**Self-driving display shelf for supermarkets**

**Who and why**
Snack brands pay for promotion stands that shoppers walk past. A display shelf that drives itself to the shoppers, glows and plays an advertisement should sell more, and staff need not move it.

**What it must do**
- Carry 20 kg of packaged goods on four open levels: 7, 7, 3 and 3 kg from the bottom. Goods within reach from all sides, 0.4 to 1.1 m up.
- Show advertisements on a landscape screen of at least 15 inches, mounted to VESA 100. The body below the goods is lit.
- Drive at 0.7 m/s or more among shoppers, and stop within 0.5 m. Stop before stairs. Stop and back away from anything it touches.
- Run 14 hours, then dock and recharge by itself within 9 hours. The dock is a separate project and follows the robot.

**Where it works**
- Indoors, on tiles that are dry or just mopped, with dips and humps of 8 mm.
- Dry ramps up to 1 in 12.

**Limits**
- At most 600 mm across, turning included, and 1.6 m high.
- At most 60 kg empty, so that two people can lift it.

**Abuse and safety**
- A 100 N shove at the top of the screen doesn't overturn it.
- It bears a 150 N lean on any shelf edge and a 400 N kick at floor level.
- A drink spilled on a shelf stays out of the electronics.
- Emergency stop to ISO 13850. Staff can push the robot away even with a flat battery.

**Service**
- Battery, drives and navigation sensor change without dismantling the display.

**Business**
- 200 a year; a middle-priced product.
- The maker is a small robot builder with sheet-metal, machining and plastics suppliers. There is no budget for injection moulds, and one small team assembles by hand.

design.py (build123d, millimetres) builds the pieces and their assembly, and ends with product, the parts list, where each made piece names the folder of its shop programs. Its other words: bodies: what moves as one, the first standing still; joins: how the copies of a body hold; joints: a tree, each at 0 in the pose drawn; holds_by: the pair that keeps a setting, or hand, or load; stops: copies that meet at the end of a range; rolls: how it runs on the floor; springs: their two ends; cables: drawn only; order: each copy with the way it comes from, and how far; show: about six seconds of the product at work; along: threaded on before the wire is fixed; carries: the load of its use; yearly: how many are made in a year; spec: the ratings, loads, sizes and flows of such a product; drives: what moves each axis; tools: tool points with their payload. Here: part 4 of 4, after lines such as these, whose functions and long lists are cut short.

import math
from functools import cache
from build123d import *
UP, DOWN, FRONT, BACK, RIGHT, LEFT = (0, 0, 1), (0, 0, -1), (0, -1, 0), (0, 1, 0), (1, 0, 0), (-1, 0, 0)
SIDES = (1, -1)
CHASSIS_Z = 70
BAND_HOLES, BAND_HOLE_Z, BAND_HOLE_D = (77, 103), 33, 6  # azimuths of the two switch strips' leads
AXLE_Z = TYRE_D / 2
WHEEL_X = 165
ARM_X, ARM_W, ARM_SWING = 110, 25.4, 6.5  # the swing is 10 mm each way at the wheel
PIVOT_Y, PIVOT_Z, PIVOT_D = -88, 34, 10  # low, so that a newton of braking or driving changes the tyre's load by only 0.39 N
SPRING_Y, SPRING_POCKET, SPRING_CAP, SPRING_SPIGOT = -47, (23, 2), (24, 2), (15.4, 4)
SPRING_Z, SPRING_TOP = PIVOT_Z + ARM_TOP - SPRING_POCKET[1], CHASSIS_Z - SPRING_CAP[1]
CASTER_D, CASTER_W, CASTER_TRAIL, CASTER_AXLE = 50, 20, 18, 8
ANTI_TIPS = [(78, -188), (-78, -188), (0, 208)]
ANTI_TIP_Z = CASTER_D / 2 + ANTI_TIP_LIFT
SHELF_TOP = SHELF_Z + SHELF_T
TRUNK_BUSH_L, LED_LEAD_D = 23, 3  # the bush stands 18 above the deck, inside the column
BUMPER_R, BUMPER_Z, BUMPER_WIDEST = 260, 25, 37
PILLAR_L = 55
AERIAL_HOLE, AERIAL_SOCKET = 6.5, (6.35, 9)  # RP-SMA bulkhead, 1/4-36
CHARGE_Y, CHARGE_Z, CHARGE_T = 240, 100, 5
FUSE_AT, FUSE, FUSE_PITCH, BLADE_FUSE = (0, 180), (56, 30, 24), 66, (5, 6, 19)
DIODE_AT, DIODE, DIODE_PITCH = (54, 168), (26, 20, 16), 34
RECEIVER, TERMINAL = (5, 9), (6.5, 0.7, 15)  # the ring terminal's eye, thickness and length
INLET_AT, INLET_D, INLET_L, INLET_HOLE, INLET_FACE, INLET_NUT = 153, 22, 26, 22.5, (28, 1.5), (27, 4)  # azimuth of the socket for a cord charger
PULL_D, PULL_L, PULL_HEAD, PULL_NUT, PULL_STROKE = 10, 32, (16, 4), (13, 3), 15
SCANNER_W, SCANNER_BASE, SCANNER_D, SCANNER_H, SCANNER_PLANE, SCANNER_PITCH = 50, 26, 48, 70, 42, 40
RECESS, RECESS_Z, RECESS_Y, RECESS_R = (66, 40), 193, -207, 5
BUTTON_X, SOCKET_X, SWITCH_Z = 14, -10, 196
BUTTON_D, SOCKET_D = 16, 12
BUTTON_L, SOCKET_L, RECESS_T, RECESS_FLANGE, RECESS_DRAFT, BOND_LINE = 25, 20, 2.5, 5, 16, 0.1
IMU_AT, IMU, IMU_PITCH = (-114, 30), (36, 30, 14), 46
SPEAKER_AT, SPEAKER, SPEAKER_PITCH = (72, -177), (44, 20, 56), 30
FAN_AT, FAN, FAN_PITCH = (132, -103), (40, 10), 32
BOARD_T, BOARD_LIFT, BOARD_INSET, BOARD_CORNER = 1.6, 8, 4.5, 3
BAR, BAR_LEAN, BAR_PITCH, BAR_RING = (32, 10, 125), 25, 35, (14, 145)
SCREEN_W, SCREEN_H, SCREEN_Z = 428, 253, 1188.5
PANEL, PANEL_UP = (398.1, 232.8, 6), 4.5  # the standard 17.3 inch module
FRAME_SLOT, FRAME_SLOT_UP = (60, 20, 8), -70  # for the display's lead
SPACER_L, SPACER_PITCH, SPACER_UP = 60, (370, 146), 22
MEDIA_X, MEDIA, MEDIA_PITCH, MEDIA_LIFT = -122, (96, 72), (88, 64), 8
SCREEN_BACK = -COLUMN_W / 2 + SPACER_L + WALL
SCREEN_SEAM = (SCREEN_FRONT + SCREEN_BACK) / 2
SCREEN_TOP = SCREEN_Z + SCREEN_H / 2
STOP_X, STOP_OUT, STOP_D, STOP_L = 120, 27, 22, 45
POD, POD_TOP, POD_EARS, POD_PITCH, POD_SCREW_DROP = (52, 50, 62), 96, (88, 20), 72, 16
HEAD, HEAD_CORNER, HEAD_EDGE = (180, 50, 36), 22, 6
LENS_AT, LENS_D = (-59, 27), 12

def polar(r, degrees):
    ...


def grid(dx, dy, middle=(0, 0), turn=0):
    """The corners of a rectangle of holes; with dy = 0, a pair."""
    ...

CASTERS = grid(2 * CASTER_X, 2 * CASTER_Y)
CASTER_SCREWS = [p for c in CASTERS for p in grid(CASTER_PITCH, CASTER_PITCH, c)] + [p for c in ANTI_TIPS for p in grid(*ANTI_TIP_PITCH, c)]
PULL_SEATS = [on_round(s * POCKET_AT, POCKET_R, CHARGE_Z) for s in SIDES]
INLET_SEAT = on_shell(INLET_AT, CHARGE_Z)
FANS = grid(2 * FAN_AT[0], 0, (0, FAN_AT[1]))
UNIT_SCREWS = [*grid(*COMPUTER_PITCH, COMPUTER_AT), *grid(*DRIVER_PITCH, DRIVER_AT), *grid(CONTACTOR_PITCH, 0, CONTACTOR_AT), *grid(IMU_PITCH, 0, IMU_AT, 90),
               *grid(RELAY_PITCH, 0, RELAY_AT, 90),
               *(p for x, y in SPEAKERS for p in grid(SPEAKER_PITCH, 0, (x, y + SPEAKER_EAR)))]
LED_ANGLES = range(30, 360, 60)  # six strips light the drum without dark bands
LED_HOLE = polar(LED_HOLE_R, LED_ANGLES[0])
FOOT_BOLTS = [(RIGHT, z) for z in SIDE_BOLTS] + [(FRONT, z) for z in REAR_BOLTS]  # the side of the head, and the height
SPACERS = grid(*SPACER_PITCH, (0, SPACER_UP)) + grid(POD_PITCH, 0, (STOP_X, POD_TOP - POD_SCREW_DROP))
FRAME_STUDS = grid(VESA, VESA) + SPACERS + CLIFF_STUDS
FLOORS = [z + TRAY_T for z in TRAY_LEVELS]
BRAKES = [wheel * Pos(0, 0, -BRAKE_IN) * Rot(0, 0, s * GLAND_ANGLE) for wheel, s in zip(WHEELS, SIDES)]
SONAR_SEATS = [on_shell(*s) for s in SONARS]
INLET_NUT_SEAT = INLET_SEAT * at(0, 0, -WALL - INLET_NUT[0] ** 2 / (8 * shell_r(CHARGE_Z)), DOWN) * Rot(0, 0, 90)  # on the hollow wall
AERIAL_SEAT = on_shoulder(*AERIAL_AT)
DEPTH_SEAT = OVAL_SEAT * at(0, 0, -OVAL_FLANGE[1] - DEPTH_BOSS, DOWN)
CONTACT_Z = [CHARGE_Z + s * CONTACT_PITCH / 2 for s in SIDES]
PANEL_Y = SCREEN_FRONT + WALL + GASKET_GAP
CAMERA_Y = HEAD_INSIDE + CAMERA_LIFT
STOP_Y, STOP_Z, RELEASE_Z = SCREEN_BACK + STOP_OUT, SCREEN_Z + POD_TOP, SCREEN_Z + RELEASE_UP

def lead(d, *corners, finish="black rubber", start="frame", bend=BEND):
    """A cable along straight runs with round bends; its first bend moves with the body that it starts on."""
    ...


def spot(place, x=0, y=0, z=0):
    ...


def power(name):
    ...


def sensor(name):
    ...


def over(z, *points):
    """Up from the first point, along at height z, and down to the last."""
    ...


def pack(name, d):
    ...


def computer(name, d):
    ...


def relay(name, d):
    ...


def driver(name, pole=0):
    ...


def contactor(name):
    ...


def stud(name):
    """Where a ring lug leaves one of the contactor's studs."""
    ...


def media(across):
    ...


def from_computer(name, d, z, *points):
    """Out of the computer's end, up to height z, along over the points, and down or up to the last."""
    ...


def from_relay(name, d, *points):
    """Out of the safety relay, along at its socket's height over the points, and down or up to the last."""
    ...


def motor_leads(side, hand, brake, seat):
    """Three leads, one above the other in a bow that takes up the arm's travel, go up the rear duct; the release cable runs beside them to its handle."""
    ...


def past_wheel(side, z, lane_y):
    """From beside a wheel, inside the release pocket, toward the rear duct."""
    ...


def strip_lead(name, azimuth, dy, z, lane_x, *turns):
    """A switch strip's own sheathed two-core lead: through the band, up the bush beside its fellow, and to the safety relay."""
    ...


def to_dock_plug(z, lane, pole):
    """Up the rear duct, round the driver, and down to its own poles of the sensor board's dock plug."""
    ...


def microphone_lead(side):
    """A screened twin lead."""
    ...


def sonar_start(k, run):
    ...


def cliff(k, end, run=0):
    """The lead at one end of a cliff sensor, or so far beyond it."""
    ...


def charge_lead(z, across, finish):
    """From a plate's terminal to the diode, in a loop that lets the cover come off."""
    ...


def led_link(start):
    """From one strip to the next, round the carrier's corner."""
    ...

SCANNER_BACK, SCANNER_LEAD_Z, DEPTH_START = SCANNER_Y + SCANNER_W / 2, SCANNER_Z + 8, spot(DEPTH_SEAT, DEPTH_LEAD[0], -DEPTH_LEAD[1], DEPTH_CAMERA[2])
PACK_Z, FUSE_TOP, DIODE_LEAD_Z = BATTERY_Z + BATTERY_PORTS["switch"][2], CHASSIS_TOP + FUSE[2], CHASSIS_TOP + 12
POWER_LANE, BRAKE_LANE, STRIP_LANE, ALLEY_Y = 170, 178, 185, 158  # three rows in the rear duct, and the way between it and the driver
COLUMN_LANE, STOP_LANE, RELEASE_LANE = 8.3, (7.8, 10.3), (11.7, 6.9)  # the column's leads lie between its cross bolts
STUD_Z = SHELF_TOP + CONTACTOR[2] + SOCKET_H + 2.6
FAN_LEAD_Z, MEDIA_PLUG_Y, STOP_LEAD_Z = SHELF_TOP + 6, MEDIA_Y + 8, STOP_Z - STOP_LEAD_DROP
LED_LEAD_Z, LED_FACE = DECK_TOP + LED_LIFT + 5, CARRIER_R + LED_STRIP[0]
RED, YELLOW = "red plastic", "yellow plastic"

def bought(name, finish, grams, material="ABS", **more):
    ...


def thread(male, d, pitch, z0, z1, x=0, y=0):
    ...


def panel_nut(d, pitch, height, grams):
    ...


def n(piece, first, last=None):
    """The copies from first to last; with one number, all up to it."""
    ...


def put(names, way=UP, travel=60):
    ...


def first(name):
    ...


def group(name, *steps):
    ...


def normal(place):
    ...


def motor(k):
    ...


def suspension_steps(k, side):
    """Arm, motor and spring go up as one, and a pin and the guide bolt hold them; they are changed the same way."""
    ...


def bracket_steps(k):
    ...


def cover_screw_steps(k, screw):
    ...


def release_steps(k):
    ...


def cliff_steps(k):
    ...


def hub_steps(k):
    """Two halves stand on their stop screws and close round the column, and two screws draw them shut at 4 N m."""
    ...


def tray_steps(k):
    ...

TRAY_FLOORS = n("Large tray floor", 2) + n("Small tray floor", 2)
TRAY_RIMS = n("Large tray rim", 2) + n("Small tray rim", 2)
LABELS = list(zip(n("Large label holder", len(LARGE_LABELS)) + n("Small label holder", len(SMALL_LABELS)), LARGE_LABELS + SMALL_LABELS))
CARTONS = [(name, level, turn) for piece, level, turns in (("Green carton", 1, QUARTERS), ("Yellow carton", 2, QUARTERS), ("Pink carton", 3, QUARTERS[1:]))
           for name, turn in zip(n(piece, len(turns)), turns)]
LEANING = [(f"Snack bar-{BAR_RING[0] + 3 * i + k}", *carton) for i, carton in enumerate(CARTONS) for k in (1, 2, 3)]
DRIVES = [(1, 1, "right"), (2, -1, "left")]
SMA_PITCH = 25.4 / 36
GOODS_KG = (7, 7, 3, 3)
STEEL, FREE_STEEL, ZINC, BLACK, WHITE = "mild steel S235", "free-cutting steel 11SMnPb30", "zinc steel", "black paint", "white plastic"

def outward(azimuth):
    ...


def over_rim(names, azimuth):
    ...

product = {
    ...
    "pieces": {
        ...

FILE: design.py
        "Safety relay": bought("configurable two-channel safety relay PL d, 18 to 32 V 2 W, with inputs for stop button, release button, two 8k2 switch strips and feedback, "
                               "instant and delayed outputs, and two two-pole safe brake outputs 24 V 0.5 A", "yellow plastic", 190),
        "Motor driver": bought("two-channel servo driver 20 to 36 V, 15 A rated, 30 A peak, CAN, "
                               "with logic supply, precharge, safe torque off and a safe stop input for each direction", BLACK, 380, "aluminium"),
        "Computer": bought("fanless navigation computer 12 V 15 W with Wi-Fi, CAN and audio amplifier", "dark grey paint", 900, "aluminium"),
        "Inertial unit": bought("six-axis inertial unit, USB 5 V", "#b5452c paint", 30, "aluminium"),
        "Laser scanner": bought("time-of-flight lidar 20 m, 270 degrees, 12 V 3 W, with moulded Ethernet and supply leads", "black plastic", 130,
                                threads=[thread(False, 3, 0.5, 0, 6, *p) for p in grid(SCANNER_PITCH, SCANNER_PITCH)]),
        "Depth camera": bought("time-of-flight depth camera 5 V 1.5 W, with moulded USB lead", "dark grey plastic", 40),
        "Ultrasonic sensor": bought("ultrasonic range sensor 5 V, 0.3 to 1.2 m", "black plastic", 12),
        "Cliff sensor": bought("time-of-flight range sensor, 8 x 8 zones over 45 degrees, to 4 m, 5 V 0.3 W, with CAN leads in and out", "black plastic", 8),
        "Dock receiver": bought("infrared receiver 5 V 38 kHz", "black plastic", 1),
        "Switch strip": bought("self-adhesive safety switch strip 9 x 10 with 8k2 end resistor", "black rubber", 60, "rubber"),
        "Aerial": bought("hinged Wi-Fi aerial with RP-SMA bulkhead socket", "black plastic", 9, threads=[thread(True, AERIAL_SOCKET[0], SMA_PITCH, 0, -AERIAL_SOCKET[1])]),
        "Aerial nut": bought("SMA panel nut 1/4-36", "brass", 0.4, "brass", threads=[thread(False, AERIAL_SOCKET[0], SMA_PITCH, 0, 2)]),
        "Power button": bought("push button 16 mm, 24 V 2 A", "#b0203a plastic", 12, threads=[thread(True, BUTTON_D, 1, 0, -14)]),
        "Power button nut": panel_nut(BUTTON_D, 1, 3, 2.5),
        "Service socket": bought("USB-C panel socket 12 mm, 5 V", "dark grey plastic", 8, threads=[thread(True, SOCKET_D, 1, 0, -12)]),
        "Service socket nut": panel_nut(SOCKET_D, 1, 3, 1.4),
        "Emergency stop button": bought("latching emergency stop button 22 mm, two break contacts 24 V 3 A", RED, 45, threads=[thread(True, STOP_D, 1.5, 0, -14)]),
        "Stop button nut": panel_nut(STOP_D, 1.5, 5, 9),
        "Release button": bought("push button 16 mm, 24 V 2 A", "black plastic", 12, threads=[thread(True, BUTTON_D, 1, 0, -14)]),
        "Release button nut": panel_nut(BUTTON_D, 1, 3, 2.5),
        "Speaker": bought("enclosed speaker 4 ohm 3 W", "light grey plastic", 55),
        "Fan": bought("fan 40 x 10, 12 V 0.6 W", "black plastic", 14),
        "LED strip": bought("self-adhesive constant-current LED strip 24 V (20 to 30 V) 1.4 W, 6500 K", WHITE, 4),
        "Display": bought("LCD panel 17.3 inch 1920 x 1080, 12 V 7 W", "#d9a0bb plastic", 620, "glass"),
        "Media board": bought("single-board computer 12 V 5 W as media player, with display, camera and microphone ports", "green plastic", 90, "FR4"),
        "Head camera": bought("camera module with M12 lens, USB 5 V 1 W", "black plastic", 12),
        "Microphone": bought("electret microphone 6 mm, 3 V", "black plastic", 0.2),
        "Cable bush": bought("ribbed nylon cable bush for a 12.7 mm hole", "black plastic", 0.5, "PA6"),
        "Sealing grommet": bought("sealing grommet IP67 for a 12.7 mm hole and a 3 mm lead", "black rubber", 1, "rubber EPDM"),
        "Trunk bush": bought("ribbed rubber sleeve grommet for a 35 mm hole, 23 long", "black rubber", 7, "rubber EPDM"),
        "Ring terminal": bought("crimp ring terminal M3 for 1.5 mm2 wire", "tin", 1, "copper"),
        "Column plug": bought("ribbed insert for 44.45 mm square tube, with cable hole", "black plastic", 12, "LDPE"),
        "Drum tape": bought("self-adhesive foam tape 3 x 2", "white plastic", 1, "foam"),
        "Large label holder": bought("self-adhesive label holder 36 x 22", "#d8d2d0 plastic", 1, "PVC"),
        "Small label holder": bought("self-adhesive label holder 36 x 22", "#d8d2d0 plastic", 1, "PVC"),
        "Shell pillar": bought("hexagon standoff M4 x 55, male-female", ZINC, 17, "steel", threads=[thread(True, 4, 0.7, 0, -6), thread(False, 4, 0.7, PILLAR_L, PILLAR_L - 10)]),
        "Screen spacer": bought("hexagon standoff M4 x 60, female-female", ZINC, 18, "steel", threads=[thread(False, 4, 0.7, 0, 10), thread(False, 4, 0.7, SPACER_L, SPACER_L - 10)]),
        "Board standoff": bought("hexagon standoff M3 x 8, male-female", "brass", 1.3, "brass", threads=[thread(True, 3, 0.5, 0, -4), thread(False, 3, 0.5, BOARD_LIFT, 2)]),
        "Green carton": bought("carton of snack bars", "#22382f paint", 200, "card", prop=True),
        "Yellow carton": bought("carton of snack bars", "#c9a040 paint", 200, "card", prop=True),
        "Pink carton": bought("carton of snack bars", "#d377ac paint", 200, "card", prop=True),
        "Snack bar": bought("snack bar 35 g", "#6b4a45 plastic", 35, "PP", prop=True),

        **{name: {"bought": size} for size, names in {
            "ISO4762 M3x6": ["Scanner screw", "Unit screw", "Board screw", "Media screw", "Cover bracket screw"],
            "ISO4762 M3x8": ["Diode screw"],
            "ISO4762 M3x10": ["Rail screw"],
            "ISO4762 M3x14": ["Fan screw"],
            "ISO4762 M4x6": ["Hub stop screw"],
            "ISO4762 M4x8": ["Bracket screw, thread lock"],
            "ISO4762 M5x8": ["Caster screw, thread lock", "Battery screw, thread lock"],
            "ISO4762 M5x12": ["Spring cap screw, thread lock"],
            "ISO4762 M6x25": ["Hub screw", "Axle screw, thread lock"],
            "ISO4762 M6x60": ["Cross bolt"],
            "ISO4762 M8x20": ["Post screw, thread lock"],
            "ISO4762 M8x25": ["Flange bolt"],
            "ISO7380 M4x8": ["Fuse block screw", "Carrier screw"],
            "ISO7380 M4x10": ["Shell screw", "Collar screw", "Hatch screw", "Back screw", "Pocket screw, thread lock"],
            "ISO7380 M4x12": ["Ring screw", "Pod screw"],
            "ISO7380 M5x25": ["Tray screw"],
            "ISO7380 M6x10": ["Clevis screw, thread lock"],
            "ISO2338 5x10": ["Clevis dowel"],
            "ROD M8x30": ["Post stud"],
            "TAPPING 2.2x6.5": ["Head camera screw"],
            "TAPPING 2.9x9.5": ["Head screw", "Neck screw", "Depth camera screw", "Cliff screw"],
            "ISO4032 M3": ["Contact nut", "Terminal nut"],
            "CLINCH M4": ["Cover nut"],
            "ISO10511 M4": ["Frame nut"],
            "ISO7040 M6": ["Cross nut"],
            "ISO7040 M8": ["Flange nut"],
            "DIN137 M4": ["Cover washer"],
            "NYLON M5": ["Tray washer"],
            "DIN6799 8": ["Pivot clip"],
            "STUD M3x12": ["Contact stud"],
            "STUD M4x12": ["Frame stud"],
            "STANDOFF M3x8": ["Media standoff"],
        }.items() for name in names},
    },
    "bodies": {
        "frame": ["Chassis plate-1"],
        **{f"{hand} arm": [f"Swing arm-{k}", f"Axle cap-{k}", f"Hub motor stator-{k}", f"Hub motor brake-{k}", f"Hub motor encoder-{k}",
                           *n("Pivot bush", 2 * k - 1, 2 * k), *n("Axle screw, thread lock", 2 * k - 1, 2 * k)] for k, _, hand in DRIVES},
        **{f"{hand} wheel": motor(k)[1:] for k, _, hand in DRIVES},
        **{f"caster fork {k}": [f"Caster fork-{k}"] for k in range(1, 5)},
        **{f"caster wheel {k}": [f"Caster wheel-{k}"] for k in range(1, 5)},
        **{f"anti-tip wheel {k}": [f"Anti-tip wheel-{k}"] for k in range(1, 4)},
        **{f"{hand} release": [f"Release handle-{k}"] for k, _, hand in DRIVES},
    },
    "joins": [
        ["Bumper band-1", "Chassis plate-1", "weld"],  # MIG stitch welds under the plate
        ["Bumper rib-1", "Bumper band-1", "weld"],
        ["Side cheek-1", "Foot flange-1", "weld"],  # outside the corner only, so that the column lies flat in it
        ["Rear cheek-1", "Foot flange-1", "weld"],
        ["Rear cheek-1", "Side cheek-1", "weld"],
        *([strip, "Bumper band-1", "glue"] for strip in n("Switch strip", 2)),
        ["Bumper-1", "Bumper band-1", "glue"],
        *([bush, f"Swing arm-{i // 2 + 1}", "press"] for i, bush in enumerate(n("Pivot bush", 4))),
        *([dowel, "Chassis plate-1", "press"] for dowel in n("Clevis dowel", 4)),
        *([pad, seat, "glue"] for pad, seat in zip(n("Stop pad", 4), ["Chassis plate-1"] * 2 + n("Guide washer", 2))),
        *([f"Stop pad-{k + 2}", f"Guide bolt, thread lock-{k}", "press"] for k, _, _ in DRIVES),
        *([pad, "Battery tray-1", "glue"] for pad in n("Battery pad", 2) + n("Battery cushion", 5, 12)),
        *([cushion, f"Battery strap-{i // 2 + 1}", "glue"] for i, cushion in enumerate(n("Battery cushion", 4))),
        *([f"Cover nut-{k}", f"Cover bracket-{k}", "press"] for k in range(1, 7)),  # self-clinching
        *([stud, f"Charging plate-{i // 2 + 1}", "press"] for i, stud in enumerate(n("Contact stud", 4))),  # self-clinching; their heads and teeth are left out
        *([bush, plate, "press"] for bush, plate in (("Cable bush-1", "Chassis plate-1"), ("Sealing grommet-1", "Deck-1"), ("Trunk bush-1", "Deck-1"))),  # by ribs
        ["Column plug-1", "Column-1", "press"],  # by ribs
        ["Dock receiver-1", "Charging cover-1", "glue"],
        *([part, "Lower shell-1", "glue"] for part in ["Oval insert-1", *n("Wheel arch", 2), *n("Ultrasonic sensor", 3), "Cable duct-1", "Rear cable duct-1", *n("Post seal", 4), "Scanner seal-1"]),
        *([tube, "Deck-1", "glue"] for tube in n("Drain tube", 2)),
        *([seal, "Column-1", "press"] for seal in n("Tray seal", 4)),
        ["Switch bezel-1", "Front collar-1", "glue"],
        *([strip, f"LED carrier-{i // 3 + 1}", "glue"] for i, strip in enumerate(n("LED strip", len(LED_ANGLES)))),
        *([half, "Column-1", "clamp"] for half in n("Hub half", 8)),
        *([rim, floor, "glue"] for rim, floor in zip(TRAY_RIMS, TRAY_FLOORS)),  # solvent cement
        ["Drum tape-1", "Upper drum ring-1", "glue"],
        *([label, TRAY_RIMS[level], "glue"] for label, (level, _) in LABELS),
        *([part, "Screen frame-1", "press"] for part in n("Frame stud", len(FRAME_STUDS)) + n("Media standoff", 4)),  # self-clinching
        *([part, "Screen bezel-1", "glue"] for part in ["Display gasket-1", *n("Bezel rail", 2)]),
        ["Display-1", "Display gasket-1", "glue"],  # double-sided foam tape
        *([pad, "Screen frame-1", "glue"] for pad in n("Display pad", 2)),
        *([mic, "Head front-1", "glue"] for mic in n("Microphone", 2)),
        ["Sign holder-1", TRAY_FLOORS[3], "rests"],
        *([name, TRAY_FLOORS[level], "rests"] for name, level, _ in CARTONS),
        *([bar, TRAY_FLOORS[0], "rests"] for bar in n("Snack bar", BAR_RING[0])),
        *([bar, support, "rests"] for bar, name, level, _ in LEANING for support in (TRAY_FLOORS[level], name)),
    ],
    "joints": [
        *({"name": f"{hand} suspension", "type": "hinge", "on": "frame", "moves": f"{hand} arm",
           "at": [s * ARM_X, PIVOT_Y, PIVOT_Z], "axis": RIGHT, "range": [-ARM_SWING, ARM_SWING]} for _, s, hand in DRIVES),
        *({"name": f"{hand} wheel", "type": "hinge", "on": f"{hand} arm", "moves": f"{hand} wheel", "at": [s * WHEEL_X, 0, AXLE_Z], "axis": RIGHT} for _, s, hand in DRIVES),
        *({"name": f"caster swivel {k}", "type": "hinge", "on": "frame", "moves": f"caster fork {k}", "at": [x, y, CHASSIS_Z - 9], "axis": UP} for k, (x, y) in enumerate(CASTERS, 1)),
        *({"name": f"caster wheel {k}", "type": "hinge", "on": f"caster fork {k}", "moves": f"caster wheel {k}",
           "at": [x, y + CASTER_TRAIL, CASTER_D / 2], "axis": RIGHT} for k, (x, y) in enumerate(CASTERS, 1)),
        *({"name": f"anti-tip wheel {k}", "type": "hinge", "on": "frame", "moves": f"anti-tip wheel {k}", "at": [x, y, ANTI_TIP_Z], "axis": RIGHT} for k, (x, y) in enumerate(ANTI_TIPS, 1)),
        *({"name": f"{hand} release", "type": "slide", "on": "frame", "moves": f"{hand} release", "at": spot(seat), "axis": normal(seat), "range": [0, PULL_STROKE],
           "holds_by": [f"Release barrel-{k}", f"Release handle-{k}"]} for (k, _, hand), seat in zip(DRIVES, PULL_SEATS)),
    ],
    # The arms drop only over a dip in the floor. The stops are rubber and give a little past the range under a blow
    "stops": [*({"joint": f"{hand} suspension", "at": way * ARM_SWING, "between": [f"Swing arm-{k}", f"Stop pad-{pad}"]}
                for k, _, hand in DRIVES for way, pad in ((1, k), (-1, k + 2))),
              *({"joint": f"{hand} release", "at": end, "between": [f"Release handle-{k}", f"Release barrel-{k}"]} for k, _, hand in DRIVES for end in (0, PULL_STROKE))],
    "springs": [{"copy": f"Spring-{k}", "from": ["frame", [s * ARM_X, SPRING_Y, SPRING_TOP]], "to": [f"{hand} arm", [s * ARM_X, SPRING_Y, SPRING_Z]]} for k, s, hand in DRIVES],
    "drives": [{"joint": f"{hand} wheel", "by": motor(k)[:2], "rated": 6, "peak": 12, "speed": 1044, "brake": True} for k, _, hand in DRIVES],
    "rolls": {"along": FRONT, "wheels": [*([f"{hand} wheel", f"Tyre-{k}"] for k, _, hand in DRIVES), *([f"caster wheel {k}", f"Caster wheel-{k}"] for k in range(1, 5))]},
    "tools": [{"on": floor, "at": [0, 0, z], "payload_kg": kg} for floor, z, kg in zip(TRAY_FLOORS, FLOORS, GOODS_KG)],
    "carries": [{"on": [floor], "newtons": 10 * kg} for floor, kg in zip(TRAY_FLOORS, GOODS_KG)],
    # Rails
    #   25.2 V, 30 A fuse: battery (XT60) > fuse block > contactor (M5 studs) > servo driver (10.16 mm header) > both hub motors (15 A peak each, on 7.62 mm headers);
    #       the minus runs from the block's second bus straight to the driver. Each motor has three leads: phases and encoder with Hall sensors to the driver, brake to the safety relay
    #   25.2 V, 7.5 A fuse: battery > fuse block > power board > LED strips (0.35 A), contactor coil (0.08 A, through the safety relay's delayed contact),
    #       safety relay (0.08 A) and, through it, the driver's logic (0.1 A) and the two brake coils (0.2 A each, on its safe brake outputs)
    #   12 V, 3 A: power board > computer (1.3 A), scanner (0.25 A), two fans (0.1 A)
    #   12 V, 3 A: power board > media board and display (1.1 A), up the column
    #   5 V, 1 A: power board > sensor board > three ultrasonic sensors, dock receiver (0.1 A)
    #   5 V: computer > depth camera, inertial unit, service socket (USB), four cliff sensors in a chain (CAN, 0.25 A); media board > head camera, microphones
    #   29.4 V, 7 A: charging plates or charging socket > ideal diode > 10 A fuse > battery. The diodes pass current only inward, so plates and socket are dead without a charger.
    #       A cord charger's plug closes the socket's pilot, which the sensor board reads: the robot then stays where it is.
    # Stop: both contacts of the button go to the safety relay. Its instant output makes the driver brake; after 1 s, whatever the driver does, its delayed outputs
    #   take the torque off, drop the contactor and open both poles of each brake's coil. It checks the mirror contact before each start. The driver's logic stays up, and precharges its link.
    #   The release button behind the screen lifts the brakes while it is held. Without power the two handles lift them, and the robot rolls with some 10 N; their switches tell the relay, which then gives no torque.
    # Bumper: each strip has its own relay input. A pressed strip stops the driver within 30 ms and bars only travel toward that end, so that the robot backs off by itself at 0.1 m/s;
    #   both at once are a stop. It docks, and closes the last 0.1 m on anything, at 0.06 m/s, from which it stands in 4 mm of the 7 that are left after the strip has switched.
    # Speed: the driver limits it to 0.8 m/s ahead and 0.1 m/s astern, and its ramps to 0.5 m/s2 up and 1 m/s2 down; on a slope, which the inertial unit reads, to 0.3 m/s and 0.25 m/s2.
    #   From 0.8 m/s it stops in 0.44 m, 0.15 s of delay included; the cliff sensors see a drop 1.3 m before the casters reach it, and the scanner slows it to 0.2 m/s near people, on a slope to 0.1 m/s.
    # The power button goes to the battery's switch input; the computer commands the driver by CAN and the sensor board by a serial line.
    "cables": [
        lead(7, *pack("load", 7), (-70, *pack("load", 7)[1][1:]), (-70, 191, 83), (-FUSE[0] / 2, 191, 83), finish=RED, bend=3.1),  # its loop lets the battery come down
        lead(5, (-20, 189, FUSE_TOP), (-20, 189, STUD_Z), stud("line"), finish=RED),  # these three are single cores of 6 mm2
        lead(5, stud("load"), *over(227, (-60, stud("load")[1], STUD_Z), driver("supply", -1)), finish=RED),
        lead(5, *over(227, (-11, 172, FUSE_TOP), (-11, 113), driver("supply", 1))),
        lead(5, *over(222, (-2, 172, FUSE_TOP), (-2, 92), power("supply")), finish=RED),
        *(cable for (_, side, hand), brake, seat in zip(DRIVES, BRAKES, PULL_SEATS) for cable in motor_leads(side, hand, brake, seat)),
        charge_lead(CONTACT_Z[0], 4, RED), charge_lead(CONTACT_Z[1], -4, "black rubber"),
        lead(5, *(spot(INLET_SEAT, 0, -3, -INLET_L - run) for run in (0, 22)), (DIODE_AT[0] + DIODE[1] / 2, DIODE_AT[1], DIODE_LEAD_Z - 2), finish=RED),
        lead(5, (DIODE_AT[0] - DIODE[1] / 2, 174, DIODE_LEAD_Z), (FUSE[0] / 2, 174, DIODE_LEAD_Z), finish=RED),
        lead(3, *over(216, contactor("coil"), (-102, 118), power("coil"))),
        lead(3, *over(221, contactor("mirror"), (-109, 140))[:-1], (-109, 83, 207), (50, 83, 207), *reversed(relay("mirror", 3))),

        lead(4, *from_relay("supply", 4, (-24, 52), power("stop"))),
        lead(3, *from_relay("signal", 3, (62, 38), (62, 61), sensor("bumper"))),
        lead(4, relay("driver", 4)[0], *over(221, relay("driver", 4)[1], driver("control")), finish=YELLOW),
        strip_lead("front_strip", BAND_HOLES[0], -2.2, 119, 38, (220, -51)), strip_lead("rear_strip", BAND_HOLES[1], 2.2, 114, 30),
        lead(4, *over(197, power("link"), sensor("link"))),
        lead(4, *from_computer("supply", 4, 203, power("computer"))),
        lead(3, *from_computer("sensors", 3, 196, sensor("computer"))),
        lead(3, *from_computer("driver", 3, 216, driver("computer"))),
        lead(3, *from_computer("inertial", 3, 214, (*IMU_AT, SHELF_TOP + IMU[2]))),
        *(lead(2.5, (x - s * 6, y + FAN[0] / 2, FAN_LEAD_Z), *over(222, (x - s * 6, y + 31, FAN_LEAD_Z), (power(f"{hand}_fan")[0], -30), power(f"{hand}_fan")))
          for (x, y), (_, s, hand) in zip(FANS, DRIVES)),
        *(lead(2.5, port, (port[0], SPEAKER_AT[1] + SPEAKER[1] / 2, port[2])) for port in (computer(f"{hand}_speaker", 2.5)[0] for _, _, hand in DRIVES)),
        lead(3, (BUTTON_X, RECESS_Y + BUTTON_L, SWITCH_Z), *over(227, (BUTTON_X, -168, SWITCH_Z), (34, -60), (34, 60), (6, 120), (6, 172, 116)),
             (6, 150, 116), (44, 141, 116), (44, 141, PACK_Z), *reversed(pack("switch", 3))),
        lead(3.5, (SOCKET_X, RECESS_Y + SOCKET_L, SWITCH_Z), (SOCKET_X, -178, SWITCH_Z), *reversed(computer("service", 3.5))),
        lead(4, *from_computer("scanner", 4, 204, (8, -131, SCANNER_LEAD_Z)), (8, SCANNER_BACK, SCANNER_LEAD_Z), finish="blue plastic"),
        lead(3, (0, SCANNER_BACK, SCANNER_LEAD_Z), *over(209, (0, -141, SCANNER_LEAD_Z), power("scanner"))),
        lead(3.5, *from_computer("depth", 3.5, 212, (16, -140, DEPTH_START[2])), DEPTH_START),
        lead(2, *from_computer("aerial", 2, 203, (-22, -134, 108)), (-100, -150, 108), *(spot(AERIAL_SEAT, z=-z) for z in (22, AERIAL_SOCKET[1]))),
        lead(2.5, *sonar_start(0, 62), *over(218, (-1, -130, 97), sensor("front_sonar"))),
        *(lead(2.5, *sonar_start(k, 22), *past_wheel(s, 124, BRAKE_LANE), *over(z, (s * 42, BRAKE_LANE, 124), *turns, sensor(f"{hand}_sonar")))
          for (k, s, hand), z, turns in zip(DRIVES, (191, 196), ([(70, 156), (72, 110)], [(-42, ALLEY_Y), (64, ALLEY_Y)]))),
        lead(2, (0, CHARGE_Y - RECEIVER[1], CHARGE_Z), (0, 220, CHARGE_Z), (0, 220, 120), *to_dock_plug(182, (0, 186, 120), -1)),
        lead(2, *(spot(INLET_SEAT, 0, 6, -INLET_L - run) for run in (0, 6)), *to_dock_plug(186.5, (13, 191, 108), 3)),  # the charging socket's pilot
        lead(LED_LEAD_D, *over(221, power("light"), (*LED_HOLE, LED_LEAD_Z)), (*polar(LED_FACE, LED_ANGLES[0]), LED_LEAD_Z), finish=WHITE),
        *(led_link(start) for start in LED_ANGLES[:-1]),
        lead(5, *from_computer("media", 5, 216, (-COLUMN_LANE, -COLUMN_LANE))[:-1], *over(1290, (-COLUMN_LANE, -COLUMN_LANE), media(10))[1:], finish="blue plastic"),
        lead(4, power("screen"), (*power("screen")[:2], 200), *over(1282, (-COLUMN_LANE, COLUMN_LANE, 225), media(26))),
        lead(4, *from_relay("button", 4, STOP_LANE)[:-1], *over(1282, STOP_LANE, (STOP_X, STOP_LANE[1], STOP_LEAD_Z))[1:], (STOP_X, STOP_Y - STOP_D / 2, STOP_LEAD_Z), finish=YELLOW),
        lead(2.5, *from_relay("release", 2.5, (39, 11), RELEASE_LANE)[:-1], *over(1272, RELEASE_LANE, (60, 2, RELEASE_Z))[1:], (STOP_X, 2, RELEASE_Z), (STOP_X, SCREEN_BACK - BUTTON_L, RELEASE_Z)),
        lead(4, *from_computer("cliff", 4, 208, (COLUMN_LANE, -COLUMN_LANE))[:-1], *over(1276, (COLUMN_LANE, -COLUMN_LANE), cliff(2, -1, 60))[1:], cliff(2, -1)),
        *(lead(4, cliff(a, s), cliff(a, s, 14), cliff(b, s, 14), cliff(b, s)) for a, b, s in ((2, 1, 1), (3, 4, -1))),
        lead(4, cliff(1, -1), cliff(1, -1, 60), *((s * 40, 29, cliff(1, -1)[2]) for s in SIDES), cliff(3, 1, 60), cliff(3, 1)),
        lead(2, (MEDIA_X, PANEL_Y + PANEL[2], SCREEN_Z + FRAME_SLOT_UP), (MEDIA_X, MEDIA_PLUG_Y, SCREEN_Z + FRAME_SLOT_UP), (MEDIA_X, MEDIA_PLUG_Y, SCREEN_Z - MEDIA[1] / 2)),
        lead(3, *over(1294, media(-6), (0, SCREEN_SEAM - 2, SCREEN_TOP + 17)), (LENS_AT[0] + 10, CAMERA_Y + 5, SCREEN_TOP + 17)),
        *(microphone_lead(side) for side in SIDES),
    ],
    "order": [
        first("Chassis plate-1"), put("Bumper band-1", DOWN), put("Bumper rib-1", DOWN, 10),
        put(n("Post", 4), UP, 20), put(n("Post screw, thread lock", 4), DOWN, 30),
        put(n("Clevis dowel", 4), DOWN, 20), put(n("Clevis", 2) + n("Spring cap", 2) + n("Stop pad", 2), DOWN),
        put(n("Clevis screw, thread lock", 4) + n("Spring cap screw, thread lock", 2), DOWN),
        *(step for k, side, _ in DRIVES for step in suspension_steps(k, side)),
        *(put([f"Caster {part}-{k}" for part in ("plate", "fork", "wheel")], DOWN, 80) for k in range(1, 5)),
        *(put([f"Anti-tip fork-{k}", f"Anti-tip wheel-{k}"], DOWN, 80) for k in range(1, 4)), put(n("Caster screw, thread lock", len(CASTER_SCREWS)), DOWN, 70),
        *(step for k in (1, 2) for step in (group(f"strap {k}", first(f"Battery strap-{k}"), put(n("Battery cushion", 2 * k - 1, 2 * k), DOWN)), put(f"@strap {k}", UP, 110))),
        put(n("Bracket screw, thread lock", 4), UP, 100),
        put(["Fuse block-1", "Charge diode-1", "Cable bush-1"], UP, 30), put(n("Fuse block screw", 2) + n("Diode screw", 2), UP, 40),
        *bracket_steps(5), *bracket_steps(6), *release_steps(1), *release_steps(2), put(n("Shell pillar", 6), UP, 20),
        # Scanner and battery go in from below, and are changed the same way
        group("scanner", first("Scanner bracket-1"), put("Laser scanner-1"), put(n("Scanner screw", 4), DOWN, 40)),
        put("@scanner", DOWN, 180), put(n("Bracket screw, thread lock", 5, 8), DOWN),
        group("battery", first("Battery tray-1"), put(n("Battery pad", 2) + n("Battery cushion", 5, 12)), put("Battery-1")),
        put("@battery", DOWN, 130), put(n("Battery screw, thread lock", 4), DOWN),
        put("Switch strip-1", FRONT, 40), put("Switch strip-2", BACK, 40),
        put("Bumper-1", UP, 170),
        group("oval", first("Oval insert-1"), put("Depth camera-1", normal(DEPTH_SEAT), 15), put(n("Depth camera screw", 2), normal(DEPTH_SEAT), 25)),
        group("shell", first("Lower shell-1"), put([*n("Wheel arch", 2), "Cable duct-1", "Rear cable duct-1"], DOWN), put("@oval", BACK, 20),
              put("Charging socket-1", normal(INLET_SEAT), 35), put("Charging socket nut-1", normal(INLET_NUT_SEAT), 30),
              *(put(name, normal(seat), 25) for name, seat in zip(n("Ultrasonic sensor", 3), SONAR_SEATS)),
              put("Aerial-1", normal(AERIAL_SEAT), 15), put("Aerial nut-1", [-v for v in normal(AERIAL_SEAT)], 15)),
        put("@shell", UP, 150), put([*n("Post seal", 4), "Scanner seal-1"], UP, 50), put(n("Cover washer", 6), UP, 10), put(n("Shell screw", 6), UP, 20), put(n("Post stud", 4), UP, 20),
        *(group(f"contact {k}", first(f"Charging plate-{k}"), put(n("Contact stud", 2 * k - 1, 2 * k), BACK, 15)) for k in (1, 2)),
        group("charging", first("Charging cover-1"), put("@contact 1", BACK, 15), put("@contact 2", BACK, 15), put(n("Contact nut", 4), FRONT, 30),
              put(n("Ring terminal", 2), FRONT, 30), put(n("Terminal nut", 2), FRONT, 30), put("Dock receiver-1", FRONT, 30)),
        put("@charging", BACK, 40), *cover_screw_steps(5, "Hatch screw-1"), *cover_screw_steps(6, "Hatch screw-2"),
        group("switches", first("Switch bezel-1"), put(["Power button-1", "Service socket-1"], FRONT, 40), put("Power button nut-1", BACK, 30), put("Service socket nut-1", BACK, 30)),
        group("front collar", first("Front collar-1"), put("@switches", BACK, 30)),
        put("Electronics plate-1", UP, 50), put(n("Post", 5, 8), UP, 90), *(step for k in range(1, 5) for step in bracket_steps(k)),
        put(["Computer-1", "Motor driver-1", "Contactor-1", "Safety relay-1", "Inertial unit-1", *n("Speaker", 2), *n("Fan", 2), *n("Board standoff", 8)], UP, 125),
        put(n("Unit screw", len(UNIT_SCREWS)) + n("Fan screw", 8), UP, 100), put(["Power board-1", "Sensor board-1"], UP, 100), put(n("Board screw", 8), UP, 100),
        put("@front collar", UP, 110), *(step for k in (1, 2) for step in cover_screw_steps(k, f"Collar screw-{k}")),
        group("foot", first("Foot flange-1"), put("Side cheek-1", UP, 15), put("Rear cheek-1", UP, 15)),
        group("mast", first("Deck-1"), put("Sealing grommet-1", UP, 15), put("Trunk bush-1", DOWN, 30), put(n("Drain tube", 2), DOWN, 15),
              put("@foot", UP, 30), put(n("Flange bolt", 6), DOWN, 30), put(n("Flange nut", 6), UP, 20),
              put("Column-1", UP, 140), *(step for k, (way, _) in enumerate(FOOT_BOLTS, 1) for step in (put(f"Foot tube-{k}", way, 50), put(f"Cross bolt-{k}", way, 70),
                                                                                                      put(f"Cross nut-{k}", [-v for v in way], 20))),
              *hub_steps(1), put("LED carrier-1", BACK, 40), put("LED carrier-2", FRONT, 40), put(n("Carrier screw", 4), UP, 20),
              *(put(name, (*polar(1, a), 0), 10) for name, a in zip(n("LED strip", len(LED_ANGLES)), LED_ANGLES))),
        put("@mast", UP, 100), put(n("Post screw, thread lock", 5, 8), UP, 30),
        put("Rear collar-1", BACK, 40), *(step for k in (3, 4) for step in cover_screw_steps(k, f"Collar screw-{k}")),
        put("Lower drum ring-1", UP, 1030), put(n("Cover washer", 13, 18), UP, 10), put(n("Ring screw", 6), UP, 20),
        put("Drum-1", UP, 1030), group("upper ring", first("Upper drum ring-1"), put("Drum tape-1", DOWN, 10)), put("@upper ring", UP, 900), *tray_steps(1),
        *(step for k in (2, 3, 4) for step in hub_steps(k) + tray_steps(k)),
        put("Column plug-1", UP, 25), put(n("Crush sleeve", 2), RIGHT, 50), put("Screen bracket-1", BACK), put(n("Cross bolt", 5, 6), RIGHT, 110), put(n("Cross nut", 5, 6), LEFT, 50),
        group("head", first("Head front-1"), put(["Head camera-1", *n("Microphone", 2)], BACK, 40), put(n("Head camera screw", 2), BACK, 30),
              put("Head back-1", BACK, 30), put(n("Head screw", 2), BACK, 30)),
        group("frame", first("Screen frame-1"), put(n("Frame stud", len(FRAME_STUDS)) + n("Media standoff", 4), FRONT, 15), put("@head", UP, 20), put(n("Neck screw", 2), DOWN, 15),
              put("Media board-1", BACK, 20), put(n("Media screw", 4), BACK, 20), put(n("Display pad", 2), FRONT, 10),
              *cliff_steps(1), *cliff_steps(2), put(n("Frame nut", 5, 8), BACK, 20)),
        group("screen", first("Screen bezel-1"), put(n("Bezel rail", 2), BACK, 45), put("Display gasket-1", BACK, 45), put("Display-1", BACK, 45),
              put("@frame", BACK, 60), put(n("Rail screw", 8), BACK, 45)),
        put("@screen", FRONT, 70), put(n("Frame nut", 4), BACK, 60), put(n("Screen spacer", len(SPACERS)), BACK, 30),
        group("back", first("Screen back-1"), put("Release button-1", BACK, 30), put("Release button nut-1", FRONT, 30)),
        put("@back", BACK, 60), put(n("Cover washer", 19, 22), BACK, 10), put(n("Back screw", 4), BACK, 15),
        group("pod", first("Stop pod-1"), put("Emergency stop button-1", UP, 50), {"put": ["Stop button nut-1"], "path": [[0, 0, 2 - STOP_L], [0, -POD[1], 0]]}),
        put("@pod", BACK, 20), put(n("Cover washer", 23, 24), BACK, 10), put(n("Pod screw", 2), BACK, 15),
        *(put(label, outward(azimuth), 10) for label, (_, azimuth) in LABELS),
        over_rim(["Sign holder-1"], 0),
        *(over_rim([name], turn) for name, _, turn in CARTONS),
        *(over_rim([bar], 360 * k / BAR_RING[0]) for k, bar in enumerate(n("Snack bar", BAR_RING[0]))),
        *(over_rim([bar for bar, carton, *_ in LEANING if carton == name], turn) for name, _, turn in CARTONS),
    ],
    "show": [
        {"light": True, "seconds": 0.6},
        {"move": {"roll": 400}, "seconds": 1.2},
        {"move": {"roll": 520, "right suspension": 4, "left suspension": 4}, "seconds": 0.4},
        {"move": {"roll": 800, "right suspension": 0, "left suspension": 0}, "seconds": 1},
        {"move": {"roll": 720, **{f"caster swivel {k}": 180 for k in range(1, 5)}}, "seconds": 1},
        {"move": {"roll": 0}, "seconds": 2},
    ],
    "spec": {
        "size": [2 * BUMPER_R, 2 * BUMPER_R, SCREEN_TOP + HEAD[1]],
        "grams": 53000,
        "volts": 25.2,
        "watts": 72,
        "run_hours": 14,
        "mates": [["Screen bracket-1", "VESA 100"]],
    },
}
